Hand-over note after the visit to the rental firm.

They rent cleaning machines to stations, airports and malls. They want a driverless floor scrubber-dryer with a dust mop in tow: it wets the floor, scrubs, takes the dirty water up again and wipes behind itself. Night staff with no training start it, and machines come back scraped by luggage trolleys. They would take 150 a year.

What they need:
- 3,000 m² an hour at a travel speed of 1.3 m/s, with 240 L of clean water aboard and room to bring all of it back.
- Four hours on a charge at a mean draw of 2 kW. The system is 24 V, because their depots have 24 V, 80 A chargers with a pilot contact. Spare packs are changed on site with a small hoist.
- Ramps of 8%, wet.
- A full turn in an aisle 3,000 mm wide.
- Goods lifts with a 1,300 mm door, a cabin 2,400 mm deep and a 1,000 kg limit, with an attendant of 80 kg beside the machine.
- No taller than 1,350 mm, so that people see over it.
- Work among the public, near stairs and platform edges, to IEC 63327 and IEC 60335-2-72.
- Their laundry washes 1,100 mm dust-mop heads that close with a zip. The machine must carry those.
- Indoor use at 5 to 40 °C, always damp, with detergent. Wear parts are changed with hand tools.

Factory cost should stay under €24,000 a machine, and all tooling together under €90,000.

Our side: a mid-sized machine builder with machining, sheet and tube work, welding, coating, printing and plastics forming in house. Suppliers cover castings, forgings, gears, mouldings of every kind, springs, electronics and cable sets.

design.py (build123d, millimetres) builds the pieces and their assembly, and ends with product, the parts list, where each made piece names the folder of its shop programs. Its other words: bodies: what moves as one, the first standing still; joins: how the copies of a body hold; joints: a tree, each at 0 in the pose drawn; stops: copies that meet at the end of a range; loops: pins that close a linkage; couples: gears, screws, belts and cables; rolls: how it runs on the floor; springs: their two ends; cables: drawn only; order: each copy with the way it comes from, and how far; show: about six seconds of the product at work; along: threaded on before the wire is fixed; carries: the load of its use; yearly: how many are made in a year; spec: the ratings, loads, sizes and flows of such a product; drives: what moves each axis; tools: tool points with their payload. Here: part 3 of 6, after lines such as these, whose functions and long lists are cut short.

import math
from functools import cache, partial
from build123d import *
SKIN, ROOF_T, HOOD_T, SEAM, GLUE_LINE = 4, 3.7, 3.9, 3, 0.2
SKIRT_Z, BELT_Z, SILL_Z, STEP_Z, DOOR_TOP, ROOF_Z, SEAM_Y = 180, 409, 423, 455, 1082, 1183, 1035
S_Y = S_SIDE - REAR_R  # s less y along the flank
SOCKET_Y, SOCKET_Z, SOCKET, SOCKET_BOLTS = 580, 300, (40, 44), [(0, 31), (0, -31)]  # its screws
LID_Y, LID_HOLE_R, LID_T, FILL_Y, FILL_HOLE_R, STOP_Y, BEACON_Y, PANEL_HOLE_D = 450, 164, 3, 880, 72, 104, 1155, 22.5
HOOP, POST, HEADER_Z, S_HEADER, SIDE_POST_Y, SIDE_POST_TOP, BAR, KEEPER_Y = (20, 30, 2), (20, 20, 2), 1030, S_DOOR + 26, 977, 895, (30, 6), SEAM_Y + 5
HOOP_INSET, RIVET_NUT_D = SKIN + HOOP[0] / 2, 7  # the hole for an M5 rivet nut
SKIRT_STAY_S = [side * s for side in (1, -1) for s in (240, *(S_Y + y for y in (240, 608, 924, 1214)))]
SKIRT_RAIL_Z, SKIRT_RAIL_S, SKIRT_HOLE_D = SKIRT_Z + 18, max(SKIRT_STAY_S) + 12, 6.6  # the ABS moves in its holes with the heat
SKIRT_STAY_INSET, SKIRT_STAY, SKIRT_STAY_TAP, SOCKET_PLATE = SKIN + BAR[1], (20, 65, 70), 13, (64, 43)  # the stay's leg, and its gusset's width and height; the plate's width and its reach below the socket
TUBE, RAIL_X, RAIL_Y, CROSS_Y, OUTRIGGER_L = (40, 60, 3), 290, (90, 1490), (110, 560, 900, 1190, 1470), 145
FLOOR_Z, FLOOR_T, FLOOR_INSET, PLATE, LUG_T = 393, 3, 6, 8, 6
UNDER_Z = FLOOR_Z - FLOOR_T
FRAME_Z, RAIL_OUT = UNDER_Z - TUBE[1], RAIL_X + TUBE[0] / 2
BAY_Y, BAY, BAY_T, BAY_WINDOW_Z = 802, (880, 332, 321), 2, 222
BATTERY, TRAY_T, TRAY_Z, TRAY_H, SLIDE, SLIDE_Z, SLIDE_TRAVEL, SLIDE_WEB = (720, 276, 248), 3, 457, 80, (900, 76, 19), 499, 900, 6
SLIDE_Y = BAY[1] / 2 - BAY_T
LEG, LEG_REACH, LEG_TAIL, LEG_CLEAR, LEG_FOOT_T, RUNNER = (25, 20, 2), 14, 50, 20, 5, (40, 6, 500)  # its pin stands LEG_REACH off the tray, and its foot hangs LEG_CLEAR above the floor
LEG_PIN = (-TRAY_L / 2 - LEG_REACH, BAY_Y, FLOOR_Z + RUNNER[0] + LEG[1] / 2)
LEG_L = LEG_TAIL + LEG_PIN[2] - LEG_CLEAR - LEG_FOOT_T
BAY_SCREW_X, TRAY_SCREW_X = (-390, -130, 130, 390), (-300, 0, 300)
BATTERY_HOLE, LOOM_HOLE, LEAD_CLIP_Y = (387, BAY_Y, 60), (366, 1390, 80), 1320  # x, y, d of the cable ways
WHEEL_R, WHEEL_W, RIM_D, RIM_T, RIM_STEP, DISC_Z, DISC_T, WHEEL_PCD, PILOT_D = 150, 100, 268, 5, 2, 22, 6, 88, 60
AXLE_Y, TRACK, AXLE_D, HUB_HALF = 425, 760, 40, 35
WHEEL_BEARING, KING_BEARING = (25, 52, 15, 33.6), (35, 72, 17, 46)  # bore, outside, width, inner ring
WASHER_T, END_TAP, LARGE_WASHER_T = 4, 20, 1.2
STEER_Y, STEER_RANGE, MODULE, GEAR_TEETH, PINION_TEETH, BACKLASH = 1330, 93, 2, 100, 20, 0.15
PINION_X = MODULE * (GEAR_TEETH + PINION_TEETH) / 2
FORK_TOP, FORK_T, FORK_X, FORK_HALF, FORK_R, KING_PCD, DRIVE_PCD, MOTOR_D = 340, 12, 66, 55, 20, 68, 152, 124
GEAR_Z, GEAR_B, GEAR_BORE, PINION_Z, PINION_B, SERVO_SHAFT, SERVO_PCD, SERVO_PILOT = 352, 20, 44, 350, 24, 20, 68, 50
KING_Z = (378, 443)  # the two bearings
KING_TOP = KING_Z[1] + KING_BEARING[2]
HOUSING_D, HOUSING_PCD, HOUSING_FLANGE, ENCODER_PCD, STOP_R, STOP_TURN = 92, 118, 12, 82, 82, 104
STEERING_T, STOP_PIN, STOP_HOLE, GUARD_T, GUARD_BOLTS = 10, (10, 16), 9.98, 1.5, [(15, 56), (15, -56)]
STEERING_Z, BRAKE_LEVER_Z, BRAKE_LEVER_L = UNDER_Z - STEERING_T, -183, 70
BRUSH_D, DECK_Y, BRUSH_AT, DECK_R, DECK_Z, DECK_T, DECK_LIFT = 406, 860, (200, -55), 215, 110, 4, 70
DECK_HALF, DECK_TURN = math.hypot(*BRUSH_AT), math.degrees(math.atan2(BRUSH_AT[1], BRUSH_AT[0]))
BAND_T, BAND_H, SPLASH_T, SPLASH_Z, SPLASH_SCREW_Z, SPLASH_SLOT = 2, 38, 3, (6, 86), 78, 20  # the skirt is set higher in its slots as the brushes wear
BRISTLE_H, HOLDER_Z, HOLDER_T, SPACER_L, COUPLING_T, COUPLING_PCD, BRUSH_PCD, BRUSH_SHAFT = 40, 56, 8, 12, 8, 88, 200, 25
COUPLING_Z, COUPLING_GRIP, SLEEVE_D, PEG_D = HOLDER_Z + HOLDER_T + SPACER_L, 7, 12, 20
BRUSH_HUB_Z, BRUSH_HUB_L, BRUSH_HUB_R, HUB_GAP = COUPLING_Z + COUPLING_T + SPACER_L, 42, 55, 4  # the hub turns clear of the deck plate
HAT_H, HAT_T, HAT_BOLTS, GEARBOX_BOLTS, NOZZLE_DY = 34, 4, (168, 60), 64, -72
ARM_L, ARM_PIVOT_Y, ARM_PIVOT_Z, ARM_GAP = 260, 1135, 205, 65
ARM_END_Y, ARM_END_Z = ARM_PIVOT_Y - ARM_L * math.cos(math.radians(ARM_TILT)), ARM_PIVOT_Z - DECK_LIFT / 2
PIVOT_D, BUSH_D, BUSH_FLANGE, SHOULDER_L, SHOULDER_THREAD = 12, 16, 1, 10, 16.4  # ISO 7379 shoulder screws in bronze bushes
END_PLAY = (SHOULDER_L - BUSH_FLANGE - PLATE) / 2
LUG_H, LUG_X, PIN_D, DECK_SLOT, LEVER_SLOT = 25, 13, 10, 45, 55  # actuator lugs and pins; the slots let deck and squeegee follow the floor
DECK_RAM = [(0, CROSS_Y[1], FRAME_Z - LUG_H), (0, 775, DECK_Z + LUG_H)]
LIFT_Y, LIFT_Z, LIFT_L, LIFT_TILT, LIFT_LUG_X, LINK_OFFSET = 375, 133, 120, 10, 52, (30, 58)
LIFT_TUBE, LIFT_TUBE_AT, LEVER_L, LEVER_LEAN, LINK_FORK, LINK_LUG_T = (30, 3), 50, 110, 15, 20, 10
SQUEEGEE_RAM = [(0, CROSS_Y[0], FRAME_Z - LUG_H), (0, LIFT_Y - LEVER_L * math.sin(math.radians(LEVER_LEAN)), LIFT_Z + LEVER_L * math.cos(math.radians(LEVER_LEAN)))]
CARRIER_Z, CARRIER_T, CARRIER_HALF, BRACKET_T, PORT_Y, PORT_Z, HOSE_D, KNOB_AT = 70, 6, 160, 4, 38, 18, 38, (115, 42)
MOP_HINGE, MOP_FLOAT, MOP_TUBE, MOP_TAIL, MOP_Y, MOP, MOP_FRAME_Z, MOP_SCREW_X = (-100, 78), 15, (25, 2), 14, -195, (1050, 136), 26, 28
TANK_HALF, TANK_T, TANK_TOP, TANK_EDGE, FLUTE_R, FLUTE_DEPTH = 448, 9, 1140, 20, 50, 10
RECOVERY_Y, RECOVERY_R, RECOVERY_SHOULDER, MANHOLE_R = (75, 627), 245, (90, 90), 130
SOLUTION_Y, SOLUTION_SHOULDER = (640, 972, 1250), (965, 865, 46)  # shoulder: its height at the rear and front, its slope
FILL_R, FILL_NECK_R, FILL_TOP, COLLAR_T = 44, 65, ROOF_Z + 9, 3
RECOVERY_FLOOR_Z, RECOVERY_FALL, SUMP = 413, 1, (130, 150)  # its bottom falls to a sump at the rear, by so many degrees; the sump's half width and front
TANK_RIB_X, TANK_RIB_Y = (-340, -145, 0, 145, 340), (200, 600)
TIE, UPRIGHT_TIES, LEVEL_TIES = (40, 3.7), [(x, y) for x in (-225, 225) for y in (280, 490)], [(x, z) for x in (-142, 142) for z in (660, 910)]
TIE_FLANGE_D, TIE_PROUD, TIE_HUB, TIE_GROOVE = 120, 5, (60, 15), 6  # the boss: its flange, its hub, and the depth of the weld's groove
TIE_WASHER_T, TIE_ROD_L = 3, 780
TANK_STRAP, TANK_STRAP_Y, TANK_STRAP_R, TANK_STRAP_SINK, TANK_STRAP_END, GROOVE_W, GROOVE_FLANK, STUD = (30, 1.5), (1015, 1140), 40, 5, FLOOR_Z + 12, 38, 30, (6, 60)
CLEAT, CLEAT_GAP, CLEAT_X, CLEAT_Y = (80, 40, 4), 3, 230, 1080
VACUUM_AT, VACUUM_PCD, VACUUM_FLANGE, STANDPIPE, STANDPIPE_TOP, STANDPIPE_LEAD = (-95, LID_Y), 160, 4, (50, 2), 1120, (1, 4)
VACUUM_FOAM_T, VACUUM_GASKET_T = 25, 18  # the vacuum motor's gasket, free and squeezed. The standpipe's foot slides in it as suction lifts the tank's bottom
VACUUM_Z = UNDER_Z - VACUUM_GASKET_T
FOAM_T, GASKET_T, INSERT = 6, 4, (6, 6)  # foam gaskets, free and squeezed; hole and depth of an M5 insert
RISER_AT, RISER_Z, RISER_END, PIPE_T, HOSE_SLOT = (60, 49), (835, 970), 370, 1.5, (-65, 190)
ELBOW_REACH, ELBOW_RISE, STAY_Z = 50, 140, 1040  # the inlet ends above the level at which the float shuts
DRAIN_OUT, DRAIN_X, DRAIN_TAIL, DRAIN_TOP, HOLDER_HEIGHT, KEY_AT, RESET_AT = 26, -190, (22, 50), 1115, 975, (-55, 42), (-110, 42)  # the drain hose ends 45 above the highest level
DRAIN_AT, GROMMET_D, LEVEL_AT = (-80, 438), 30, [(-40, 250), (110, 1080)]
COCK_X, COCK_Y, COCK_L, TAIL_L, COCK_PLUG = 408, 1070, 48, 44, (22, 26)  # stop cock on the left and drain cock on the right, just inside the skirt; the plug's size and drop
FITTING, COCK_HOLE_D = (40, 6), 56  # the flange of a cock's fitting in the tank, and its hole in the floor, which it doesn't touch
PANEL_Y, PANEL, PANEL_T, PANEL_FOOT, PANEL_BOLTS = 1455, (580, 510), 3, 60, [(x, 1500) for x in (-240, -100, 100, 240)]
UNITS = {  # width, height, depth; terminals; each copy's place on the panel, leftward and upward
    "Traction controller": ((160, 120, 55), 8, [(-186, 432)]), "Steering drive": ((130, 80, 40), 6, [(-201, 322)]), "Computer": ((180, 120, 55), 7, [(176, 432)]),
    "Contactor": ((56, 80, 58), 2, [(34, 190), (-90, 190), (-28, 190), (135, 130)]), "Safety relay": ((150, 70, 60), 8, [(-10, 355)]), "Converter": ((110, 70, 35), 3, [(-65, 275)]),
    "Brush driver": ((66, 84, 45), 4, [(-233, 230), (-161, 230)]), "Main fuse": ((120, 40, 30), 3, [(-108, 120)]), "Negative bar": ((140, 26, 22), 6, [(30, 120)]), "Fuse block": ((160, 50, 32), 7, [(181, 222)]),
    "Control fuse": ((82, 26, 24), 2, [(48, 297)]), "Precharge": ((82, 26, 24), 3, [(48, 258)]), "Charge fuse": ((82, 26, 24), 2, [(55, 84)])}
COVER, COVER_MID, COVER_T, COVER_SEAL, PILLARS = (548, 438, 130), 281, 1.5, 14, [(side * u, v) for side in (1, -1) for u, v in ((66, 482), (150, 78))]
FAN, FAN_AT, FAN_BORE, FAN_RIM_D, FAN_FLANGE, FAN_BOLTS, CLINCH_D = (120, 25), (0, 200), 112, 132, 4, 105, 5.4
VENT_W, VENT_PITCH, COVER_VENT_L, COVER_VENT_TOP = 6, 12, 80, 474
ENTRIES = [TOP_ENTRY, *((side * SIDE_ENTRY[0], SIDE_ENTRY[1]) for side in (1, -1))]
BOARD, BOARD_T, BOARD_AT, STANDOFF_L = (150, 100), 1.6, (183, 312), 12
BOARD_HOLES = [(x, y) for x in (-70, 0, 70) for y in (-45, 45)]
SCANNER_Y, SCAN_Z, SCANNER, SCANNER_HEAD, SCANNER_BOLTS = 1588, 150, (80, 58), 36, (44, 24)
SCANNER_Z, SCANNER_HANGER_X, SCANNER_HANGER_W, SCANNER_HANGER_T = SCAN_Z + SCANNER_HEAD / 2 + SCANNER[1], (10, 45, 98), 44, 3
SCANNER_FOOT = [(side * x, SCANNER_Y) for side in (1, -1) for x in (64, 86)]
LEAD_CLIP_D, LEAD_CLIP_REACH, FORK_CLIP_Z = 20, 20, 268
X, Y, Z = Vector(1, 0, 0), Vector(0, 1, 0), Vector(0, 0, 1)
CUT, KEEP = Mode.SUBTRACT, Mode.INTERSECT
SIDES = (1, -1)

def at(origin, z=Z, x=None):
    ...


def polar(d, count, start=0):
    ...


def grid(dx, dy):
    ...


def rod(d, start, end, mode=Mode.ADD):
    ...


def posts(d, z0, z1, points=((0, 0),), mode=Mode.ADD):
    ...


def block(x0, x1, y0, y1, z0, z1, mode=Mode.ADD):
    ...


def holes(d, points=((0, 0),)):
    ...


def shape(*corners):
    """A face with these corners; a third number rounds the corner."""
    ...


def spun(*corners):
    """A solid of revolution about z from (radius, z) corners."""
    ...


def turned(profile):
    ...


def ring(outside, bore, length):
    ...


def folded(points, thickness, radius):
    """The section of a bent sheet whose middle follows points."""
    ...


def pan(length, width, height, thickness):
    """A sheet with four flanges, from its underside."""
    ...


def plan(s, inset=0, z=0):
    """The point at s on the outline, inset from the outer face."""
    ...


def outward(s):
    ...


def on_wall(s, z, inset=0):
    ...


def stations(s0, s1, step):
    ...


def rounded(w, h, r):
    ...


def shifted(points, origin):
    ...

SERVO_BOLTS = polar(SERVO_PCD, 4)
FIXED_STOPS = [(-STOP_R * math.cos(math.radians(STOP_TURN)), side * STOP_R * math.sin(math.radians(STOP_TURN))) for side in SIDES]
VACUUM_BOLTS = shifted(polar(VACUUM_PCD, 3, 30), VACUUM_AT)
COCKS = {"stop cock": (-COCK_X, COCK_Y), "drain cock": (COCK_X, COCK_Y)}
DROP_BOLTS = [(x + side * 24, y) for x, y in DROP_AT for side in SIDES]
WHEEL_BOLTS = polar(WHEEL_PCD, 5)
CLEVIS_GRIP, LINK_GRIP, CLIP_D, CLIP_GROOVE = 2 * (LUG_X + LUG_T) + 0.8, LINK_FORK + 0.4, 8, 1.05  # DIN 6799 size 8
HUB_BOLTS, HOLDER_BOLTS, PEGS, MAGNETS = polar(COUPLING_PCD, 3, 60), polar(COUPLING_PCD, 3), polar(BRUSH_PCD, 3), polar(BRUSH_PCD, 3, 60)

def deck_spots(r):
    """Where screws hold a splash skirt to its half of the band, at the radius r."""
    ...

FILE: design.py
@cache
def make_mop_fringe():
    rim = rounded(MOP[0] + 6, MOP[1] + 6, 47).outer_wire()
    count = round(rim.length / 21)
    with BuildPart() as piece:
        extrude(rounded(MOP[0] + 26, MOP[1] + 26, 57), 28)
        tufts = []
        for k in range(count):
            p, way = rim.position_at(k / count), rim.tangent_at(k / count).cross(Z)
            way *= math.copysign(1, way.dot(p))
            reach = 38 - 16 * way.Y + 7 * math.sin(2.4 * k)  # the yarn trails to the rear
            tufts.append(at(p + Z * 20, way * reach - Z * 9) * spun((0, 0), (9.5, 0), (9.5, reach - 5), (5, reach), (0, reach)))
        add(tufts)
        extrude(rounded(*MOP, 44).translate(Z * 14), 24, mode=CUT)
    return piece.part


# Tanks and plumbing

def neck(y, r, top, depth):
    """A tank's neck, depth under its outer face."""
    r, foot = r - depth, TANK_TOP - depth
    return spun((0, foot - 5), (r + 9 + depth, foot - 5), (r + 9 + depth, foot), (r, foot, 8 + depth), (r, top - depth, TANK_T + 3 - depth), (0, top - depth)).translate(Y * y)


def flutes(ends, depth):
    """Stiffening grooves along lines on a face: (start, end, way out)."""
    r = FLUTE_R + depth
    for a, b, way in ends:
        line = Vector(b) - Vector(a)
        caps = [Edge.make_circle(r, Plane.XZ.shift_origin((0, 0, z)), angle, angle + 90) for z, angle in ((0, 270), (line.length, 0))]
        half = Face(Wire([*caps, Edge.make_line((r, 0, 0), (r, 0, line.length)), Edge.make_line((0, 0, -r), (0, 0, line.length + r))]))
        add(at(Vector(a) + way * (FLUTE_R - FLUTE_DEPTH), line, way) * Solid.revolve(half, 360, Axis.Z), mode=CUT)


def sharp(part):
    """The edges where two faces meet at an angle."""
    faces = part.faces()
    pairs = [(e, [f.normal_at(e @ 0.5) for f in faces if any(e.is_same(k) for k in f.edges())]) for e in part.edges()]
    return [e for e, normals in pairs if len(normals) == 2 and normals[0].dot(normals[1]) < 0.999]


def recovery_floor(y):
    return RECOVERY_FLOOR_Z + (y - RECOVERY_Y[0]) * math.tan(math.radians(RECOVERY_FALL))


FALL_NORMAL = Z.rotate(Axis.X, RECOVERY_FALL)


@cache
def recovery_form(depth=0):
    (rear, front), (inward, drop), (half, sump_front) = RECOVERY_Y, RECOVERY_SHOULDER, SUMP
    bottom = Plane((0, rear, RECOVERY_FLOOR_Z), x_dir=X, z_dir=FALL_NORMAL)
    with BuildPart() as form:
        with BuildSketch(Plane.XY.offset(FLOOR_Z)) as outline:
            add(shape((-TANK_HALF, rear, RECOVERY_R), (TANK_HALF, rear, RECOVERY_R), (TANK_HALF, front + 200), (-TANK_HALF, front + 200)))
        extrude(amount=TANK_TOP - drop - FLOOR_Z)
        extrude(outline.sketch.translate(Z * (TANK_TOP - drop - FLOOR_Z)), drop, taper=math.degrees(math.atan2(inward, drop)))
        split(bisect_by=Plane.XZ.offset(-front))
        split(bisect_by=bottom)
        fillet([e for e in form.edges().filter_by(Axis.Z) if round((e @ 0).Y) == front], 2 * TANK_EDGE)
        extrude(shape((-half, rear), (half, rear), (half, sump_front, 30), (-half, sump_front, 30)).translate(Z * FLOOR_Z), 60)
        fillet([e for e in sharp(form.part) if abs(bottom.to_local_coords(e @ 0.5).Z) < 0.01 and abs((e @ 0.5).X) < half + 1 and rear + 1 < (e @ 0.5).Y < sump_front + 1], 5)
        fillet([e for e in sharp(form.part) if abs((e @ 0.5).Z - FLOOR_Z) < 0.01 and (e @ 0.5).Y > rear + 1], TANK_EDGE + 4)
        fillet(sharp(form.part), TANK_EDGE)
        if depth:
            offset(amount=-depth)
        flutes([((-600, y, z), (600, y, z), way) for y, way in ((front, Y), (rear, -Y)) for z in (540, 785)], depth)
        flutes([((side * TANK_HALF, 370, z), (side * TANK_HALF, 560, z), X * side) for side in SIDES for z in (560, 720, 880)], depth)
        add(neck(LID_Y, MANHOLE_R + 24, ROOF_Z, depth))
    return form.part


def strap_line(foot):
    """x and z along the middle of a tank strap. Both straps follow the shoulder where the front one lies."""
    (rear, _, front), (rear_z, front_z, slope) = SOLUTION_Y, SOLUTION_SHOULDER
    x, top = TANK_HALF - TANK_STRAP_SINK, TANK_TOP - TANK_STRAP_SINK
    knee = round(rear_z + (front_z - rear_z) * (TANK_STRAP_Y[1] - rear) / (front - rear)) - TANK_STRAP_SINK
    half = [(x, foot), (x, knee), (x - (top - knee) / math.tan(math.radians(slope)), top)]
    return [*half, *((-u, z) for u, z in half[::-1])]


def strap_groove(depth):
    """A flat bottom and gentle flanks, along a strap's underside."""
    line, thickness, height = [(x, 0, z) for x, z in strap_line(0)], TANK_STRAP[1], 40
    bottom, mouth = GROOVE_W / 2, GROOVE_W / 2 + height / math.tan(math.radians(GROOVE_FLANK))
    with BuildPart() as groove:
        with BuildLine() as path:
            FilletPolyline(*line, radius=TANK_STRAP_R + thickness / 2)
        with BuildSketch() as section:
            add(shape((0, -bottom, 6), (height, -mouth), (height, mouth), (0, bottom, 6)).translate((line[0][0] - thickness / 2, 0, 0)))
            if depth:
                offset(amount=depth)
        sweep(section.sketch, path.line)
    return groove.part


@cache
def solution_form(depth=0):
    (rear, step, front), (rear_z, front_z, slope), ledge = SOLUTION_Y, SOLUTION_SHOULDER, FLOOR_Z + BAY[2]
    with BuildPart() as form:
        extrude(Plane.YZ * shape((rear, ledge), (step, ledge, 5), (step, FLOOR_Z), (front, FLOOR_Z), (front, TANK_TOP), (rear, TANK_TOP)), TANK_HALF, both=True)
        fillet([e for e in form.edges().filter_by(Axis.Z) if round((e @ 0).Y) in (rear, front)], 2 * TANK_EDGE)
        for side in SIDES:
            split(bisect_by=Plane((side * TANK_HALF, rear, rear_z), z_dir=(-side * math.tan(math.radians(slope)), (front_z - rear_z) / (front - rear), -1)))
        fillet(sharp(form.part), TANK_EDGE)
        if depth:
            offset(amount=-depth)
        for z in (540, 700):
            flutes([((-600, front, z), (600, front, z), Y)], depth)
        flutes([((-600, rear, 840), (600, rear, 840), -Y), *(((side * TANK_HALF, 710, 790), (side * TANK_HALF, 1180, 790), X * side) for side in SIDES)], depth)
        flutes([((-600, 740, TANK_TOP), (600, 740, TANK_TOP), Z)], depth)
        add([strap_groove(depth).translate(Y * y) for y in TANK_STRAP_Y], mode=CUT)
        add(neck(FILL_Y, FILL_NECK_R, FILL_TOP, depth))
    return form.part


TIE_SEATS = [at(spot, out) for x, y in UPRIGHT_TIES for spot, out in (((x, y, TANK_TOP), Z), ((x, y, recovery_floor(y)), -FALL_NORMAL))]
TIE_SEATS += [at((x, y, z), out) for x, z in LEVEL_TIES for y, out in zip(RECOVERY_Y, (-Y, Y))]


@cache
def make_recovery_tank():
    rear = RECOVERY_Y[0]
    with BuildPart() as piece:
        add(recovery_form())
        add(recovery_form(TANK_T), mode=CUT)
        posts(2 * MANHOLE_R, TANK_TOP, 1300, [(0, LID_Y)], CUT)
        posts(GROMMET_D, TANK_TOP - 20, 1300, LEVEL_AT[:1], CUT)
        posts(STANDPIPE[0] + 10, 0, RECOVERY_FLOOR_Z + 30, [VACUUM_AT], CUT)
        add([spot * Solid.make_cylinder(TIE_HUB[0] / 2, TANK_T + 2, Plane((0, 0, -TANK_T - 1))) for spot in TIE_SEATS], mode=CUT)
        rod(HOSE_D + 10, (RISER_AT[0], 0, RISER_Z[1]), (RISER_AT[0], rear + 20, RISER_Z[1]), CUT)
        rod(HOSE_D, (DRAIN_AT[0], 0, DRAIN_AT[1]), (DRAIN_AT[0], rear + 20, DRAIN_AT[1]), CUT)
    return piece.part


@cache
def make_solution_tank():
    with BuildPart() as piece:
        add(solution_form())
        add(solution_form(TANK_T), mode=CUT)
        posts(2 * FILL_R, TANK_TOP, 1300, [(0, FILL_Y)], CUT)
        posts(GROMMET_D, TANK_TOP - 20, 1300, LEVEL_AT[1:], CUT)
        posts(GROMMET_D, 0, FLOOR_Z + TANK_T + 3, COCKS.values(), CUT)
    return piece.part


UPRIGHT_TIE_L, LEVEL_TIE_L = TANK_TOP + TIE_PROUD - FLOOR_Z, RECOVERY_Y[1] - RECOVERY_Y[0] + 2 * TIE_PROUD
TIE_BORE_R, TIE_HUB_R = TIE[0] / 2 + 0.1, TIE_HUB[0] / 2 - 0.1
TIE_BOSS = [(TIE_BORE_R + 1, -TIE_HUB[1]), (TIE_HUB_R - 1, -TIE_HUB[1]), (TIE_HUB_R, 1 - TIE_HUB[1]), (TIE_HUB_R, 0), (TIE_FLANGE_D / 2, 0), (TIE_FLANGE_D / 2, TIE_PROUD - 2), (TIE_FLANGE_D / 2 - 2, TIE_PROUD),
            (TIE_BORE_R + TIE_GROOVE, TIE_PROUD), (TIE_BORE_R, TIE_PROUD - TIE_GROOVE), (TIE_BORE_R, -TIE_GROOVE)]

STANDPIPE_L = STANDPIPE_TOP - VACUUM_Z


@cache
def make_tie(length):
    d, thickness = TIE
    return ring(d, d - 2 * thickness, length)


@cache
def make_tie_boss():
    """From the wall's outer face, to which the whole of its flange is spin-welded."""
    return turned(TIE_BOSS)


@cache
def make_tank_strap():
    width, thickness = TANK_STRAP
    with BuildPart() as piece:
        extrude(Plane.XZ * folded(strap_line(TANK_STRAP_END), thickness, TANK_STRAP_R), width / 2, both=True)
    return piece.part


@cache
def make_tank_cleat():
    length, height, thickness = CLEAT
    with BuildPart() as piece:
        extrude(shape((-length / 2, 0), (length / 2, 0), (length / 2, height, 10), (-length / 2, height, 10)), thickness)
    return piece.part


@cache
def make_tie_washer():
    return ring(TIE[0] + 6, 8.5, TIE_WASHER_T)


@cache
def make_tank_rib():
    """Carries the recovery tank's sloping bottom."""
    rear, front = TANK_RIB_Y
    with BuildPart() as piece:
        extrude(shape((rear, 0), (front, 0), *((y, recovery_floor(y) - FLOOR_Z, 4) for y in (front, rear))), LUG_T)
    return piece.part


@cache
def make_filler_collar():
    """Bonded under the roof, it grips the filler neck and keeps spills outside."""
    return ring(2 * FILL_HOLE_R + 30, 2 * FILL_NECK_R - 1, COLLAR_T)


@cache
def make_grommet(pipe):
    """Its flange lies outside the wall, and its lip springs out behind it."""
    r, grip, lip = pipe / 2, pipe / 2 - 0.6, -TANK_T - 1
    return turned([(grip, lip - 4), (r + 4, lip - 4), (r + 7, lip - 1), (r + 7, lip), (r + 5.3, lip), (r + 5.3, 0), (r + 10, 0), (r + 10, 2.5), (r + 1, 2.5), (grip, 0.5)])


@cache
def make_open_grommet(hole):
    r = hole / 2
    return turned([(r - 3, -FLOOR_T - 3), (r - 1, -FLOOR_T - 3), (r + 0.3, -FLOOR_T - 1), (r + 0.3, 0), (r + 4, 0), (r + 4, 2), (r - 3, 2)])


@cache
def make_level_sensor():
    return turned([(0, -19), (8, -19), (8, -20), (9, -20), (10, -19), (10, 0), (13, 0), (13, 3), (0, 3)])


@cache
def make_fill_cap():
    with BuildPart() as piece:
        add(spun((FILL_R - 3, -16), (FILL_R - 0.5, -16), (FILL_R + 1, -12), (FILL_R + 1, 0), (FILL_NECK_R + 1, 0), (FILL_NECK_R + 1, 9, 4), (48, 9), (44, 4), (0, 4), (0, 2), (FILL_R - 3, 2)))
        block(-48, 48, -6, 6, 3, 9)
        posts(3, 0, 6, [(0, 20)], CUT)  # breather
    return piece.part


@cache
def make_standpipe():
    """Its chamfers lead it up through the grommet, and down into the vacuum motor's gasket."""
    (d, thickness), (depth, length) = STANDPIPE, STANDPIPE_LEAD
    r = d / 2
    return turned([(r - thickness, 0), (r - depth, 0), (r, length), (r, STANDPIPE_L - length), (r - depth, STANDPIPE_L), (r - thickness, STANDPIPE_L)])


FLOAT_AT, FLOAT_Z, FLOAT_RISE = (45, 55), -108, 65.3


@cache
def make_float_cage():
    """Air rises through the cage and turns down the standpipe; the ball floats up and shuts the way."""
    d, (x, y) = STANDPIPE[0], FLOAT_AT
    with BuildPart() as piece:
        with BuildSketch(Plane.XY.offset(-25)):
            with Locations((x / 2, y / 2)):
                SlotCenterToCenter(math.hypot(x, y), d + 10, rotation=math.degrees(math.atan2(y, x)))
        extrude(amount=65)
        posts(d + 7, -135, -25, [FLOAT_AT])
        posts(d + 2, -132, -28, [FLOAT_AT], CUT)
        posts(d + 0.2, -25, 0, mode=CUT)
        posts(d - 6, 0, 36, mode=CUT)
        posts(38, -28, 36, [FLOAT_AT], CUT)
        rod(34, (0, 0, 18), (x, y, 18), CUT)
        for a in (10, 70, 130):
            add(at((x, y, -122), Z, X.rotate(Axis.Z, a)) * Solid.make_box(70, 14, 82, Plane((-35, -7, 0))), mode=CUT)
    return piece.part


@cache
def make_float_ball():
    with BuildPart() as piece:
        Sphere(24)
    return piece.part


def pipe(d, thickness, points, radius):
    with BuildPart() as piece:
        with BuildLine() as path:
            FilletPolyline(*points, radius=radius)
        with BuildSketch(Plane(points[0], z_dir=Vector(points[1]) - Vector(points[0]))):
            Circle(d / 2)
            holes(d - 2 * thickness)
        sweep(path=path.line)
    return piece.part


RISER_L, INLET_L = RISER_Z[1] - RISER_Z[0], RISER_END - RISER_AT[1]


def mitred_pipe(length):
    with BuildPart() as piece:
        add(ring(HOSE_D, HOSE_D - 2 * PIPE_T, length + HOSE_D))
        split(bisect_by=Plane((0, 0, length), z_dir=-X - Z))
    return piece.part


@cache
def make_riser():
    return mitred_pipe(RISER_L)


@cache
def make_inlet_pipe():
    return mitred_pipe(INLET_L)


@cache
def make_hose_holder():
    """Welded to the mullion. It carries the key switch and the reset button, and the drain hose is pushed into its open end."""
    y, root = RECOVERY_Y[0] - DRAIN_OUT, SKIN + BAR[1]
    with BuildPart() as piece:
        with BuildSketch():
            add(shape((BAR[0] / 2, root), (BAR[0] / 2, y + 23, 20), (DRAIN_X - 15, y + 23, 2), (DRAIN_X - 15, root + 6, 6), (-BAR[0], root + 6), (-BAR[0] / 2, root)))
            holes(HOSE_D + 0.3, [(DRAIN_X, y)])
            holes(PANEL_HOLE_D, [KEY_AT, RESET_AT])
            with Locations((DRAIN_X - 15, y)):
                Rectangle(24, HOSE_D - 5, mode=CUT)
        extrude(amount=BRACKET_T)
    return piece.part


@cache
def make_inlet_elbow():
    """From the end of the inlet pipe; its cuff is clamped on."""
    shoulder = STAY_Z - RISER_Z[1]
    with BuildPart() as piece:
        add(pipe(HOSE_D + 4, 2, [(0, -15, 0), (0, ELBOW_REACH, 0), (0, ELBOW_REACH, shoulder - 5)], 35))
        posts(HOSE_D + 4, shoulder - 5, shoulder, [(0, ELBOW_REACH)])
        posts(HOSE_D, shoulder, ELBOW_RISE, [(0, ELBOW_REACH)])
        posts(HOSE_D - 4, shoulder - 5, ELBOW_RISE, [(0, ELBOW_REACH)], CUT)
    return piece.part


BASKET_AT = (RISER_AT[0], RISER_END + ELBOW_REACH)


@cache
def make_pipe_stay():
    """Steadies the standpipe on the inlet against the slosh."""
    with BuildPart() as piece:
        with BuildSketch():
            SlotCenterPoint((Vector(VACUUM_AT) + Vector(BASKET_AT)) / 2, VACUUM_AT, 30)
            for d, spot in ((STANDPIPE[0], VACUUM_AT), (HOSE_D, BASKET_AT)):
                with Locations(spot):
                    Circle(d / 2 + 9)
                holes(d + 0.4, [spot])
        extrude(amount=SKIN)
    return piece.part


@cache
def make_basket():
    """Its slots face away from the float."""
    r = HOSE_D / 2
    with BuildPart() as piece:
        add(spun((r, 0), (40, 0), (40, 110), (0, 110), (0, 109), (39, 109), (39, 1), (r + 2, 1), (r + 2, 15), (r, 15)))
        for a in stations(-110, 70, 20):
            add([at((0, 0, z), Z, X.rotate(Axis.Z, a)) * Solid.make_box(15, 6, 26, Plane((30, -3, 0))) for z in (10, 42, 74)], mode=CUT)
    return piece.part


@cache
def make_drain_elbow():
    """From the tank's wall; its barbed tail points to the left."""
    r, end = HOSE_D / 2, DRAIN_TAIL[1]
    with BuildPart() as piece:
        rod(HOSE_D, (0, TANK_T, 0), (0, -4, 0))
        rod(50, (0, 0, 0), (0, -4, 0))
        block(-r, r, -DRAIN_OUT - r, -4, -r, r)
        add(at((0, -DRAIN_OUT, 0), -X) * spun((0, r), (r - 3, r), (r - 3, end - 8), (r - 2.2, end - 8), (r - 3.5, end), (0, end)))
        rod(26, (0, TANK_T, 0), (0, -DRAIN_OUT - 14, 0), CUT)
        rod(25, (0, -DRAIN_OUT, 0), (-end, -DRAIN_OUT, 0), CUT)
    return piece.part


@cache
def make_drain_hose():
    """From the elbow's corner; stowed upright behind the rear doors, with its cap on."""
    x, top = DRAIN_X - DRAIN_AT[0], DRAIN_TOP - DRAIN_AT[1]
    with BuildPart() as piece:
        add(pipe(HOSE_D, 3, [(-DRAIN_TAIL[0], 0, 0), (x, 0, 0), (x, 0, top)], 55))
        posts(HOSE_D + 3, top - 20, top + 5, [(x, 0)])
    return piece.part


@cache
def make_hose_clip():
    r = HOSE_D / 2 - 0.3
    with BuildPart() as piece:
        add(ring(2 * r + 1.4, 2 * r, 9))
        block(r + 0.3, r + 10, -10, 10, -1, 10)
        rod(7, (r + 5, -17, 4.5), (r + 5, 10, 4.5))
    return piece.part


@cache
def make_vacuum_motor():
    with BuildPart() as piece:
        add(spun((0, -190), (40, -190, 10), (44, -120), (58, -110), (72, -104), (72, -VACUUM_FLANGE), (88, -VACUUM_FLANGE), (88, 0), (22, 0), (22, -12), (68, -12), (68, -100), (5.1, -100), (5.1, -150), (0, -150)))
        rod(44, (-44, 0, -78), (-44, -112, -78))
        rod(38, (-44, -112, -78), (-44, 0, -78), CUT)
        posts(136, -100, -12, mode=CUT)
        posts(5.5, -VACUUM_FLANGE, 0, polar(VACUUM_PCD, 3, 30), CUT)
    return piece.part


@cache
def make_vacuum_impeller():
    with BuildPart() as piece:
        posts(10, -149.9, -20)
        for z in (-28, -56, -84):
            posts(124, z - 1.5, z)
            with BuildSketch(Plane.XY.offset(z)):
                with PolarLocations(41, 8):
                    Rectangle(42, 1.5, rotation=30)
            extrude(amount=12)
    return piece.part


@cache
def make_vacuum_gasket():
    return ring(2 * STANDPIPE[0], STANDPIPE[0] - 2, VACUUM_FOAM_T)


G_HALF = 20.96  # G1/2


@cache
def make_tank_fitting():
    """From the tank's underside."""
    d, thickness = FITTING
    return turned([(G_HALF / 2, -thickness), (d / 2, -thickness), (d / 2, 0), (GROMMET_D / 2, 0), (GROMMET_D / 2, TANK_T), (G_HALF / 2, TANK_T)])


@cache
def make_cock_body():
    """From the shoulder that seals on the tank's fitting; x points to its handle."""
    d, drop = COCK_PLUG
    with BuildPart() as piece:
        extrude(rounded(32, 32, 6), -COCK_L)
        posts(G_HALF, -COCK_L - 12, 12)
        posts(14, -COCK_L - 12, 12, mode=CUT)
        rod(d + 0.1, (-13, 0, -drop), (16, 0, -drop), CUT)
    return piece.part


@cache
def make_cock_plug():
    """x along its stem; open as it stands."""
    with BuildPart() as piece:
        rod(COCK_PLUG[0], (-12.9, 0, 0), (20, 0, 0))
        extrude(Plane.YZ.offset(18) * rounded(8, 40, 3), 14)
        posts(14, -12, 12, mode=CUT)
    return piece.part


@cache
def make_hose_tail():
    """A hose is pushed on here to empty the solution tank."""
    return turned([(6, -TAIL_L), (7.5, -TAIL_L), (8.7, 6 - TAIL_L), (8, 6 - TAIL_L), (8, -18), (13.5, -18), (13.5, 0), (G_HALF / 2, 0), (G_HALF / 2, -14), (6, -14)])


@cache
def make_filter():
    with BuildPart() as piece:
        add(spun((0, -112), (23, -112, 10), (23, -48), (26, -48), (26, 0), (G_HALF / 2, 0), (G_HALF / 2, -14), (7, -14), (7, -50), (19, -50), (19, -106), (0, -106)))
        rod(30, (14, 0, -28), (42, 0, -28))
        rod(G_HALF, (28, 0, -28), (42, 0, -28), CUT)
        rod(12, (0, 0, -28), (28, 0, -28), CUT)
    return piece.part


@cache
def make_valve():
    """x along the flow, from the shoulder of its G1/2 inlet."""
    with BuildPart() as piece:
        rod(G_HALF, (-12, 0, 0), (0, 0, 0))
        block(0, 50, -16, 16, -16, 16)
        extrude(rounded(36, 30, 5).translate((25, 0, -16)), -40)
        for y in (-8, 8):
            rod(9, (50, y, 0), (70, y, 0))
            rod(6, (40, y, 0), (70, y, 0), CUT)
        rod(12, (-12, 0, 0), (44, 0, 0), CUT)
    return piece.part


# Electrics

def unit_bolts(name):
    w, h, _ = UNITS[name][0]
    return [(0, side * (h / 2 - 7)) for side in SIDES] if h > w else [(side * (w / 2 - 8), 0) for side in SIDES]


def unit_case(name):
    w, h, _ = UNITS[name][0]
    return (w - 6, h - 30) if h > w else (w - 34, h)


def unit_terminals(name):
    w, h = unit_case(name)
    return [(x, 10 - h / 2) for x in stations(11 - w / 2, w / 2 - 11, (w - 22) / (UNITS[name][1] - 1))]


UNIT_BOLTS = [p for name, (_, _, spots) in UNITS.items() for spot in spots for p in shifted(unit_bolts(name), spot)]


@cache
def make_electrical_panel():
    """Its face is z = 0, with y upward from the floor; the foot and the two stays stand out from the face."""
    (w, h), mid = PANEL, -PANEL_T / 2
    with BuildPart() as piece:
        extrude(Plane.XZ.offset(-12) * folded([(-w / 2, PANEL_FOOT), (-w / 2, mid), (w / 2, mid), (w / 2, PANEL_FOOT)], PANEL_T, 3), h - 12, dir=Y)
        extrude(Plane.YZ * shape((60, PANEL_FOOT), (h, 22), (h, PANEL_FOOT)), w, both=True, mode=CUT)
        extrude(Plane.YZ * folded([(12, mid), (PANEL_T / 2, mid), (PANEL_T / 2, PANEL_FOOT)], PANEL_T, 3), w / 2 - 12, both=True)
        for x, y in PANEL_BOLTS:
            rod(5.5, (x, 0, y - PANEL_Y), (x, PANEL_T, y - PANEL_Y), CUT)
        posts(RIVET_NUT_D, -PANEL_T, 0, UNIT_BOLTS + PILLARS, CUT)
        posts(LOOM_HOLE[2], -PANEL_T, 0, ENTRIES, CUT)
        posts(4.2, -PANEL_T, 0, shifted(BOARD_HOLES, BOARD_AT), CUT)
    return piece.part


@cache
def make_cover():
    """From its outer face. Its corners are welded shut"""
    with BuildPart() as piece:
        pan(*COVER[:2], COVER[2] + COVER_T - GASKET_T, COVER_T)
        posts(5.5, 0, COVER_T, [(u, COVER_MID - v) for u, v in PILLARS], CUT)
        fan = (FAN_AT[0], COVER_MID - FAN_AT[1])
        posts(FAN_BORE, 0, COVER_T, [fan], CUT)
        posts(CLINCH_D, 0, COVER_T, shifted(grid(FAN_BOLTS, FAN_BOLTS), fan), CUT)
        with BuildSketch(Plane.YZ):
            with Locations(*[(COVER_MID - COVER_VENT_TOP + k * VENT_PITCH, COVER[2] / 2) for k in range(8)]):
                SlotOverall(COVER_VENT_L, VENT_W, rotation=90)
        extrude(amount=COVER[0], both=True, mode=CUT)
    return piece.part


@cache
def make_cover_gasket():
    w, h, _ = COVER
    with BuildPart() as piece:
        with BuildSketch():
            RectangleRounded(w + COVER_SEAL, h + COVER_SEAL, 6)
            Rectangle(w - COVER_SEAL, h - COVER_SEAL, mode=CUT)
        extrude(amount=FOAM_T)
    return piece.part


@cache
def make_fan():
    """From the cover's face."""
    size, depth = FAN
    with BuildPart() as piece:
        extrude(rounded(size, size, 6), FAN_FLANGE)
        posts(size - 2, 0, depth)
        posts(FAN_RIM_D, depth - 3, depth)
        posts(FAN_BORE, 0, depth, mode=CUT)
        posts(4.5, 0, FAN_FLANGE, grid(FAN_BOLTS, FAN_BOLTS), CUT)
        posts(44, 0, depth - 6)
        for turn in (45, 135):
            extrude(rounded(FAN_BORE + 2, 5, 1).rotate(Axis.Z, turn), 3)
        add([Rot(0, 0, 360 * k / 7) * Pos(0, 0, 11) * Rot(30, 0, 0) * Solid.make_box(38, 22, 1.5, Plane((16, -11, -0.75))) for k in range(7)])
    return piece.part


@cache
def make_fan_gasket():
    """The hatch presses on it, so that the fan draws outside air only."""
    return ring(FAN_RIM_D, FAN_BORE, FOAM_T)


@cache
def make_pillar():
    with BuildPart() as piece:
        hexagon(8, 0, COVER[2])
        posts(5, -12, 0)
        posts(5, COVER[2] - 12, COVER[2], mode=CUT)
    return piece.part


@cache
def make_lead_clip():
    """From its screw; the leads run along y."""
    r = LEAD_CLIP_D / 2 + 2
    with BuildPart() as piece:
        block(-LEAD_CLIP_REACH - 3, 7, -7, 7, 0, 2)
        rod(2 * r - 0.4, (-LEAD_CLIP_REACH, -7, r), (-LEAD_CLIP_REACH, 7, r))
        rod(LEAD_CLIP_D, (-LEAD_CLIP_REACH, -7, r), (-LEAD_CLIP_REACH, 7, r), CUT)
        posts(5.5, 0, 2, mode=CUT)
    return piece.part


@cache
def make_unit(name):
    """A bought unit on the panel: a base with two screw holes, its case, and its terminals along the lower edge."""
    w, h, depth = UNITS[name][0]
    case_w, case_h = unit_case(name)
    with BuildPart() as piece:
        extrude(rounded(w, h, 4), 4)
        extrude(rounded(case_w, case_h, 4), depth - 8)
        if name in ("Computer", "Converter"):  # cooling fins
            for x in stations(8 - case_w / 2, case_w / 2 - 8, 10):
                block(x - 1.5, x + 1.5, 22 - h / 2, h / 2, depth - 8, depth)
        posts(10, depth - 8, depth, unit_terminals(name))
        posts(5.5, 0, 4, unit_bolts(name), CUT)
    return piece.part


@cache
def make_control_board():
    with BuildPart() as piece:
        with BuildSketch():
            Rectangle(*BOARD)
            holes(3.2, BOARD_HOLES)
        extrude(amount=BOARD_T)
    return piece.part


@cache
def make_scanner_bracket():
    """One of the two Z hangers under the floor, from the middle of the scanner's base."""
    (inner, web, outer), t, top = SCANNER_HANGER_X, SCANNER_HANGER_T, UNDER_Z - SCANNER_Z
    with BuildPart() as piece:
        extrude(Plane.XZ * folded([(inner, t / 2), (web, t / 2), (web, top - t / 2), (outer, top - t / 2)], t, t), SCANNER_HANGER_W / 2, both=True)
        posts(4.5, 0, t, [(x, y) for x, y in grid(*SCANNER_BOLTS) if x > 0], CUT)
        posts(5.5, top - t, top, [(x, 0) for x, _ in SCANNER_FOOT if x > 0], CUT)
    return piece.part


@cache
def make_scanner():
    """From its base, head down."""
    size, height = SCANNER
    with BuildPart() as piece:
        extrude(rounded(size, size, 6), -height)
        add(spun((0, -height - SCANNER_HEAD), (30, -height - SCANNER_HEAD, 4), (37, -height), (0, -height)))
        posts(4, -8, 0, grid(*SCANNER_BOLTS), CUT)
    return piece.part


@cache
def make_drop_sensor():
    with BuildPart() as piece:
        extrude(rounded(62, 20, 4), 4)
        extrude(rounded(34, 20, 3), 26)
        posts(9, 25, 26, [(-8, 0), (8, 0)], CUT)
        posts(5.5, 0, 4, [(-24, 0), (24, 0)], CUT)
    return piece.part


# Standard parts

def hexagon(across, z0, z1, mode=Mode.ADD):
    extrude(shape(*polar(across / math.cos(math.pi / 6), 6)).translate(Z * z0), z1 - z0, mode=mode)


@cache
def make_screw(d, length):
    head, key = {3: (5.5, 2.5), 4: (7, 3), 5: (8.5, 4), 6: (10, 5), 8: (13, 6), 10: (16, 8)}[d]
    with BuildPart() as piece:
        add(spun((0, -length), (d / 2 - 0.5, -length), (d / 2, 0.5 - length), (d / 2, 0), (head / 2, 0), (head / 2, 0.9 * d), (head / 2 - 0.1 * d, d), (0, d)))
        hexagon(key, 0.45 * d, d, CUT)
    return piece.part


@cache
def make_button_screw(d, length):
    head, height, key = {5: (9.5, 2.75, 3), 6: (10.5, 3.3, 4)}[d]
    with BuildPart() as piece:
        add(spun((0, -length), (d / 2 - 0.5, -length), (d / 2, 0.5 - length), (d / 2, 0), (head / 2, 0), (head / 2, 0.5), (0.4 * head, 0.6 * height), (0.24 * head, height), (0, height)))
        hexagon(key, 0.4 * height, height, CUT)
    return piece.part


@cache
def make_shoulder_screw(shoulder):
    """ISO 7379, 12 mm with M10."""
    with BuildPart() as piece:
        add(spun((0, -shoulder - SHOULDER_THREAD), (5, -shoulder - SHOULDER_THREAD), (5, -shoulder), (PIVOT_D / 2, -shoulder), (PIVOT_D / 2, 0), (9, 0), (9, 8), (8, 9), (0, 9)))
        hexagon(6, 4, 9, CUT)
    return piece.part


@cache
def make_nut(d, across, height, collar=0):
    with BuildPart() as piece:
        hexagon(across, 0, height)
        if collar:
            posts(0.9 * across, height, height + collar)
        posts(d, 0, height + collar, mode=CUT)
    return piece.part


@cache
def make_ring(outside, bore, length):
    return ring(outside, bore, length)


@cache
def make_plug(d, length):
    with BuildPart() as piece:
        posts(d, 0, length)
    return piece.part


@cache
def make_stud(d, length):
    with BuildPart() as piece:
        posts(d, -length, 0)
    return piece.part


@cache
def make_clip():
    with BuildPart() as piece:
        add(ring(16, CLIP_D, 1))
        extrude(shape((0, -3.3), (9, -4.2), (9, 4.2), (0, 3.3)), 1, mode=CUT)
    return piece.part


def make_inner_ring(bearing):
    return make_ring(bearing[3], bearing[0], bearing[2])


def make_outer_ring(bearing):
    return make_ring(bearing[1], bearing[3] + 0.4, bearing[2])


@cache
def make_clinch_nut():
    return turned([(2, -0.9), (CLINCH_D / 2, -0.9), (CLINCH_D / 2, 0), (3.95, 0), (3.95, 2), (2, 2)])


@cache
def make_insert():
    return turned([(2.5, -INSERT[1]), (INSERT[0] / 2, -INSERT[1]), (INSERT[0] / 2, 0), (2.5, 0)])


# Where every copy stands, on which body, how it is joined and when it goes in

COPIES, JOINS = {}, []
HERE = Location()


def fit(name, body, *spots):
    """Adds copies of a piece to a body, and gives their names."""
    known = COPIES.setdefault(name, [])
    known += [(body, spot) for spot in spots]
    return [f"{name}-{k + 1}" for k in range(len(known) - len(spots), len(known))]


def places(name):
    return [spot for _, spot in COPIES[name]]


def join(how, first, second):
    JOINS.extend([a, b, how] for a in first for b in second)


def put(copies, way=None, travel=60, **words):
    return [{"put": copies, **({"from": [round(v, 5) for v in Vector(way).normalized()], "travel": travel} if way else {}), **words}]


def axis_of(copy):
    name, _, number = copy.rpartition("-")
    return places(name)[int(number) - 1].z_axis.direction


def seat(copies, travel=40):
    """Steps that bring copies in along their own axes."""
    ways = {}
    for copy in copies:
        ways.setdefault(tuple(round(v, 5) for v in axis_of(copy)), []).append(copy)
    return [step for way, alike in ways.items() for step in put(alike, way, travel)]


def group(name, steps, way=None, travel=60, **words):
    return [{"group": name, "steps": steps}, *put([f"@{name}"], way, travel, **words)]


def fasten(name, body, frame, points, z=0, way=1, travel=40):
    """Screws, nuts or washers at points of a frame, bearing on z and coming from above (1) or below (-1)."""
    return seat(fit(name, body, *(frame * at((x, y, z), Z * way, X) for x, y in points)), travel)


def upright(x, y, z):
    """For a plate that stands along the robot: its thickness runs toward +x."""
    return at((x, y, z), X, Y)


def across(side, x, thickness):
    """Where a plate starts whose inner face is x from the middle."""
    return x if side > 0 else -x - thickness


def bearing(name, inner, outer, spot, housing, way):
    rings = fit(f"{name} inner ring", inner, spot), fit(f"{name} outer ring", outer, spot)
    join("press", rings[1], housing)
    return put(rings[0] + rings[1], way, 80)


def shaft_end(body, spot, washer="End washer"):
    return seat(fit(washer, body, spot)) + seat(fit("End screw", body, spot * Pos(0, 0, WASHER_T)))


def rivet_nuts(sheet, body, spots):
    """spots: on the face that the screw comes from, z into the sheet."""
    nuts = fit("Rivet nut", body, *spots)
    join("crimp", sheet, nuts)
    return [step for way in {tuple(-axis_of(nut)) for nut in nuts} for step in put([nut for nut in nuts if tuple(-axis_of(nut)) == way], way, 30)]


def actuator_lugs(body, pin, way, name="Actuator lug"):
    return fit(name, body, *(at((across(side, LUG_X, LUG_T), *pin[1:]), X, Y * way) for side in SIDES))


def clevis(body, spot, way, *approach, name="Clevis pin"):
    """A pin through a fork, with its clip. spot: the fork's middle, z toward the pin's head."""
    half, grip = (LUG_X + LUG_T, CLEVIS_GRIP) if name == "Clevis pin" else (LINK_FORK / 2, LINK_GRIP)
    head = spot * Pos(0, 0, half)
    clip = head * Pos(0, 0, 0.025 - grip - CLIP_GROOVE)
    clip = at(clip.position, clip.z_axis.direction, -Vector(way))
    return put(fit(name, body, head), path=[list(move) for move in (head.z_axis.direction * (grip + 12), *approach)]) + put(fit("Pin clip", body, clip), way, 25)


def pivot(body, side, x, y, z):
    """A shoulder screw through a bushed arm into the plate whose outer face is at x, locked by a jam nut."""
    return seat(fit("Pivot screw", body, at((side * (x + SHOULDER_L), y, z), X * side, Y))) + seat(fit("Jam nut", body, at((side * (x - PLATE), y, z), X * -side, Y)), 20)


def chassis():
    mid = UNDER_Z - TUBE[1] / 2
    rails = fit("Rail", "frame", *(at((side * RAIL_X, RAIL_Y[0], mid), Y, X) for side in SIDES))
    members = fit("Cross member", "frame", *(upright(TUBE[0] / 2 - RAIL_X, y, mid) for y in CROSS_Y))
    outriggers = [fit("Outrigger", "frame", *(upright(across(side, RAIL_OUT, OUTRIGGER_L), y, mid) for y in CROSS_Y[1:4])) for side in SIDES]
    plate = fit("Steering plate", "frame", Pos(0, STEER_Y, STEERING_Z))
    deck_hangers = fit("Deck hanger", "frame", *(upright(across(side, RAIL_OUT, PLATE), ARM_PIVOT_Y, ARM_PIVOT_Z) for side in SIDES))
    hangers = fit("Axle hanger", "frame", *(upright(across(side, RAIL_OUT, PLATE), AXLE_Y, WHEEL_R) for side in SIDES))
    axle = fit("Rear axle", "frame", upright(0, AXLE_Y, WHEEL_R))
    axle_lugs = fit("Axle lug", "frame", *(upright(across(side, LIFT_LUG_X, PLATE), AXLE_Y, WHEEL_R) for side in SIDES))
    link_lug = fit("Link lug", "frame", upright(-LINK_LUG_T / 2, AXLE_Y, WHEEL_R))
    lugs = [actuator_lugs("frame", ram[0], -1) for ram in (SQUEEGEE_RAM, DECK_RAM)]
    floor = fit("Floor", "frame", Pos(0, 0, UNDER_Z))
    ribs = fit("Tank rib", "frame", *(upright(x - LUG_T / 2, 0, FLOOR_Z) for x in TANK_RIB_X))
    brackets = fit("Bumper bracket", "frame", *(upright(across(side, RAIL_OUT, PLATE), 0, 0) for side in SIDES))
    bay = fit("Battery bay", "frame", *(Pos(0, BAY_Y, FLOOR_Z) * Rot(0, 0, turn) for turn in (0, 180)))
    stops = fit("Stop pin", "frame", *(Pos(x, STEER_Y + y, UNDER_Z - STOP_PIN[1]) for x, y in FIXED_STOPS))
    runner = fit("Leg runner", "frame", at((-BAY[0] / 2, BAY_Y, FLOOR_Z + RUNNER[0] / 2), X, Z))
    cleats = fit("Tank cleat", "frame", *(spot for side in SIDES for spot in (at((side * CLEAT_X, SOLUTION_Y[2] + CLEAT_GAP, FLOOR_Z), Y, -X), at((side * (TANK_HALF + CLEAT_GAP), CLEAT_Y, FLOOR_Z), X * side, Y * side))))
    stays = fit("Skirt stay", "frame", *(at(plan(s, SKIRT_STAY_INSET, SKIRT_RAIL_Z), Z.cross(outward(s)), -outward(s)) * Pos(0, 0, -PLATE / 2) for s in SKIRT_STAY_S))
    socket = fit("Socket plate", "frame", on_wall(-S_Y - SOCKET_Y, SOCKET_Z, SKIRT_STAY_INSET))
    right_stays, left_stays = stays[:len(stays) // 2], stays[len(stays) // 2:]
    for first, second in ((rails, members), (plate, members[3:]), (axle, hangers + axle_lugs + link_lug), (floor, rails + ribs + bay + runner + cleats + stays + socket), (socket, left_stays[2:3]), (bay[:1], bay[1:]),
                          (lugs[0], members[:1]), (lugs[1], members[1:2])):
        join("weld", first, second)  # MIG
    for k, flank in enumerate((right_stays, left_stays)):
        join("weld", [rails[k]], [*outriggers[k], hangers[k], deck_hangers[k], brackets[k]])
        for outrigger, stay in zip(outriggers[k][1:], flank[-2:]):
            join("weld", [outrigger], [stay])
    join("press", stops, plate)
    axle_steps = put(axle) + put(link_lug, X, 450) + [step for pair in (axle_lugs, hangers) for k, side in enumerate(SIDES) for step in put([pair[k]], X * side, 400)]
    return (put(rails[:1]) + put(members, -X) + put(rails[1:], -X) + put(plate, Z, 80) + put(lugs[0] + lugs[1], -Z) + group("axle", axle_steps, -Z, 250)
            + put(deck_hangers + brackets, -Z, 100) + put(outriggers[0] + outriggers[1], Z, 100) + put(floor, Z) + put(ribs + runner + cleats, Z) + put(stays, -Z) + put(socket, -X)
            + put(bay[:1], Z, 100) + put(bay[1:], Z, 400) + put(stops, -Z, 80)
            + rivet_nuts(floor, "frame", [at((x, y, FLOOR_Z), -Z) for x, y in PANEL_BOLTS]) + rivet_nuts(floor, "frame", [Pos(x, y, UNDER_Z) for x, y in VACUUM_BOLTS + SCANNER_FOOT + DROP_BOLTS])
            + rivet_nuts(rails[:1], "frame", [Pos(RAIL_X, LEAD_CLIP_Y, FRAME_Z)]))


def battery():
    frames = [at((0, BAY_Y + side * SLIDE_Y, SLIDE_Z), Y * -side, X) for side in SIDES]
    tray, pack = fit("Battery tray", "battery tray", Pos(0, BAY_Y, TRAY_Z)), fit("Battery", "battery tray", Pos(0, BAY_Y, TRAY_Z + TRAY_T))
    join("rests", pack, tray)  # the bay's roof keeps it in
    pin = at(LEG_PIN, Y, X)
    lugs = fit("Leg lug", "battery tray", *(at(Vector(LEG_PIN) - Y * across(side, LUG_X, LUG_T), -Y, X) for side in SIDES))
    tail = at(Vector(LEG_PIN) - X * LEG_TAIL, X, Y)
    leg, foot = fit("Tray leg", "tray leg", tail), fit("Leg foot", "tray leg", tail * Pos(0, 0, LEG_L))
    join("weld", tray, lugs)
    join("press", leg, foot)
    steps = put(tray) + put(lugs, -X) + group("tray leg", put(leg) + seat(foot), -Z) + clevis("battery tray", pin, -X)
    for frame, middle in zip(frames, ("front slide", "rear slide")):
        steps += put(fit("Slide outer", "frame", frame) + fit("Slide middle", middle, frame) + fit("Slide inner", "battery tray", frame), -frame.z_axis.direction)
        steps += fasten("Slide screw", "battery tray", frame, [(x, 0) for x in TRAY_SCREW_X], SLIDE[2] + TRAY_T)
    return group("battery", steps + put(pack, Z, 100), -X, 950) + [step for frame in frames for step in fasten("Slide screw", "frame", frame, [(x, 0) for x in BAY_SCREW_X], -BAY_T, -1)]


def wheel(body, frame):
    rim, disc, tyre = fit("Rim", body, frame), fit("Wheel disc", body, frame * Pos(0, 0, DISC_Z)), fit("Tyre", body, frame)
    join("weld", rim, disc)
    join("overmould", rim, tyre)
    return group(body, group(f"{body} rim", put(rim) + seat(disc)) + seat(tyre, WHEEL_W + 20), frame.z_axis.direction, 150) + fasten("Wheel screw", body, frame, WHEEL_BOLTS, DISC_Z + DISC_T)


def rear_wheel(body, side):
    frame, out = at((side * TRACK / 2, AXLE_Y, WHEEL_R), X * side, Y), X * side
    hub, inset = fit("Rear hub", body, frame), HUB_HALF - WHEEL_BEARING[2]
    steps = (put(hub) + bearing("Wheel bearing", "frame", body, frame * Pos(0, 0, -HUB_HALF), hub, -out) + seat(fit("Wheel spacer", "frame", frame * Pos(0, 0, -inset)), 80)
             + bearing("Wheel bearing", "frame", body, frame * Pos(0, 0, inset), hub, out))
    return group(f"{body} hub", steps, out, 160) + shaft_end("frame", frame * Pos(0, 0, HUB_HALF)) + wheel(body, frame)


LEAD_CLIPS = [at((RAIL_X, LEAD_CLIP_Y, FRAME_Z), -Z, X), at((FORK_X + FORK_T, STEER_Y + LEAD_CLIP_REACH, FORK_CLIP_Z), X, Y)]

def steering():
    king, servo, axle = Pos(0, STEER_Y, 0), Pos(PINION_X, STEER_Y, 0), at((0, STEER_Y, WHEEL_R), -X, Y)
    housing, shaft = fit("Steering housing", "frame", king), servo * Rot(0, 0, 180 / PINION_TEETH)
    housing_steps = (put(housing) + bearing("Kingpin bearing", "fork", "frame", king * Pos(0, 0, KING_Z[0]), housing, -Z) + put(fit("Kingpin spacer", "fork", king * Pos(0, 0, KING_Z[0] + KING_BEARING[2])), Z, 80)
                     + bearing("Kingpin bearing", "fork", "frame", king * Pos(0, 0, KING_Z[1]), housing, Z))
    servo_steps = put(fit("Steering servo", "frame", servo * Pos(0, 0, UNDER_Z)) + fit("Servo shaft", "pinion", shaft)) + put(fit("Servo key", "pinion", shaft * Pos(0, 0, PINION_Z + 3)), shaft.x_axis.direction, 40)
    gear, pin = fit("Steering gear", "fork", king * Pos(0, 0, GEAR_Z)), fit("Stop pin", "fork", king * Pos(-STOP_R, 0, GEAR_Z + 10))
    join("press", pin, gear)
    drive = [c for name in ("Traction motor", "Traction brake", "Traction encoder") for c in fit(name, "fork", axle)] + fit("Traction hub", "drive wheel", axle)
    fork_steps = (put(fit("Fork", "fork", king)) + put(fit("Kingpin", "fork", king), Z) + put(gear, Z, 140) + fasten("Gear screw", "fork", king, polar(KING_PCD, 4, 45), FORK_TOP - FORK_T, -1, 60) + put(pin, Z)
                  + put(drive, -X, 300) + fasten("Drive screw", "fork", axle, polar(DRIVE_PCD, 6), -FORK_X - FORK_T, -1) + wheel("drive wheel", axle)
                  + seat(fit("Brake lever", "fork", axle * at((-44, 0, BRAKE_LEVER_Z), -X))))
    steps = (group("steering housing", housing_steps, Z) + fasten("Housing screw", "frame", king, polar(HOUSING_PCD, 4, 45), FLOOR_Z + HOUSING_FLANGE)
             + group("servo", servo_steps, Z, 80) + fasten("Servo screw", "frame", servo, SERVO_BOLTS, STEERING_Z, -1)
             + put(fit("Pinion", "pinion", shaft * Pos(0, 0, PINION_Z)), -Z) + shaft_end("pinion", shaft * at((0, 0, PINION_Z), -Z))
             + group("fork", fork_steps, -Z, 200) + shaft_end("fork", king * Pos(0, 0, KING_TOP), "Kingpin washer")
             + put(fit("Pinion guard", "frame", servo * Pos(0, 0, STEERING_Z)), -Z) + fasten("Guard screw", "frame", servo, GUARD_BOLTS, STEERING_Z - GUARD_T, -1, 60))
    for body, spot in zip(("frame", "fork"), LEAD_CLIPS):
        steps += seat(fit("Lead clip", body, spot)) + fasten("Small screw" if body == "frame" else "Guard screw", body, spot, [(0, 0)], 2)
    magnet = fit("Encoder magnet", "fork", king * Pos(0, 0, KING_TOP + WASHER_T + 8))
    join("glue", magnet, [f"End screw-{len(COPIES['End screw'])}"])
    return steps + put(magnet, Z) + put(fit("Steering encoder", "frame", king * Pos(0, 0, KING_TOP + 1)), Z) + fasten("Encoder screw", "frame", king, polar(ENCODER_PCD, 2, 90), KING_TOP + 5)


def brush_frame(side):
    return Pos(0, DECK_Y, 0) * Rot(0, 0, 90 - 90 * side) * Pos(*BRUSH_AT)


def brush(body, side, plate):
    frame, top = brush_frame(side), DECK_Z + HAT_H
    nozzle = fit("Nozzle", "deck", frame * Pos(0, NOZZLE_DY, DECK_Z))
    join("snap", nozzle, plate)
    motor = (put(fit("Motor bracket", "deck", frame * Pos(0, 0, DECK_Z))) + put(fit("Brush motor", "deck", frame * Pos(0, 0, top)) + fit("Brush shaft", body, frame), Z, 80)
             + fasten("Gearbox screw", "deck", frame, grid(GEARBOX_BOLTS, GEARBOX_BOLTS), top - HAT_T, -1) + put(fit("Brush key", body, frame * Pos(0, 0, BRUSH_HUB_Z + 5)), X * side, 25))
    holder, magnets = fit("Brush holder", body, frame * Pos(0, 0, HOLDER_Z)), fit("Brush magnet", body, *(frame * Pos(x, y, HOLDER_Z) for x, y in MAGNETS))
    disc, steel_ring, high, low = fit("Brush", body, frame), fit("Brush ring", body, frame), COUPLING_Z + COUPLING_GRIP, COUPLING_Z + COUPLING_T - COUPLING_GRIP
    join("glue", holder, magnets)
    join("magnet", magnets, steel_ring)  # three pegs drive the brush; it pulls off by hand
    rubber, rings = fit("Coupling disc", body, frame * Pos(0, 0, COUPLING_Z)), fit("Thrust ring", body, *(frame * Pos(0, 0, z - SPACER_L) for z in (COUPLING_Z, BRUSH_HUB_Z)))
    join("glue", rubber, rings)
    driver = (put(holder) + put(magnets, Z) + fasten("Coupling spacer", body, frame, HOLDER_BOLTS, HOLDER_Z + HOLDER_T) + put(rings[:1], Z) + put(rubber, Z) + put(rings[1:], Z)
              + fasten("Coupling washer", body, frame, HOLDER_BOLTS, high) + fasten("Coupling screw", body, frame, HOLDER_BOLTS, high + 1.6)
              + put(fit("Coupling spacer", body, *(frame * at((x, y, BRUSH_HUB_Z), -Z) for x, y in HUB_BOLTS)), Z) + put(fit("Brush hub", body, frame * Pos(0, 0, BRUSH_HUB_Z)), Z)
              + fasten("Coupling washer", body, frame, HUB_BOLTS, low, -1) + fasten("Coupling screw", body, frame, HUB_BOLTS, low - 1.6, -1, 60))
    return (put(nozzle, Z) + group(f"{body} motor", motor, Z, 100) + fasten("Bracket screw", "deck", frame, grid(*HAT_BOLTS), DECK_Z + HAT_T) + fasten("Bracket nut", "deck", frame, grid(*HAT_BOLTS), DECK_Z - DECK_T, -1)
            + group(f"{body} driver", driver, -Z, 150) + shaft_end(body, frame * at((0, 0, BRUSH_HUB_Z), -Z)) + put(disc + steel_ring, -Z, 80))


def actuator(name, piece, ram, way):
    base, tip = map(Vector, ram)
    pair = fit(f"{piece} case", f"{name} actuator", at(base, tip - base, X)) + fit(f"{piece} rod", f"{name} actuator rod", at(tip, tip - base, X))
    return put(pair, -Z, 300) + clevis("frame", at(base, -X, Y), way)


ARMS = {f"{hand} {level} arm": (side, dz) for hand, side in zip(("right", "left"), SIDES) for level, dz in (("lower", 0), ("upper", ARM_GAP))}


def deck():
    plate = fit("Deck plate", "deck", Pos(0, DECK_Y, DECK_Z - DECK_T))
    halves = [Pos(0, DECK_Y, 0) * Rot(0, 0, DECK_TURN + turn) for turn in (0, 180)]
    bands = fit("Deck band", "deck", *halves)
    lugs = fit("Deck lug", "deck", *(upright(across(side, RAIL_OUT, PLATE), ARM_END_Y, ARM_END_Z) for side in SIDES)) + actuator_lugs("deck", DECK_RAM[1], 1, "Slotted lug")
    join("weld", plate, bands + lugs)
    steps = put(plate) + put(bands[:1], -Z) + put(bands[1:], -Z) + put(lugs, Z)
    for half in halves:
        steps += put(fit("Splash skirt", "deck", half), -Z, 120) + seat(fit("Skirt screw", "deck", *(half * at(p, way) for p, way in deck_spots(DECK_R))))
        for name, under in (("Large washer", 0), ("Skirt nut", LARGE_WASHER_T)):
            steps += seat(fit(name, "deck", *(half * at(p, -way) for p, way in deck_spots(DECK_R - BAND_T - SPLASH_T - under))))
    steps = actuator("deck", "Actuator", DECK_RAM, -Z) + group("deck", steps + brush("right brush", 1, plate) + brush("left brush", -1, plate), -Z, 300) + clevis("deck", at(DECK_RAM[1], -X, Y), Z, Y * -230, Z * -200)
    for body, (side, dz) in ARMS.items():
        ends = Vector(side * RAIL_OUT, ARM_PIVOT_Y, ARM_PIVOT_Z + dz), Vector(side * RAIL_OUT, ARM_END_Y, ARM_END_Z + dz)
        arm = fit("Deck arm", body, at((ends[0] + ends[1]) / 2 + X * side * (BUSH_FLANGE + PLATE + END_PLAY), X * side, ends[0] - ends[1]))
        bushes = fit("Pivot bush", body, *(at(end + X * side * (PLATE + END_PLAY), X * side) for end in ends))
        join("press", arm, bushes)
        steps += group(body, put(arm) + put(bushes, X * -side), path=[[side * 40, 0, 0], [0, 300, 0], [0, 0, -400]]) + pivot("frame", side, RAIL_OUT + PLATE, *tuple(ends[0])[1:]) + pivot("deck", side, RAIL_OUT + PLATE, *tuple(ends[1])[1:])
    return steps
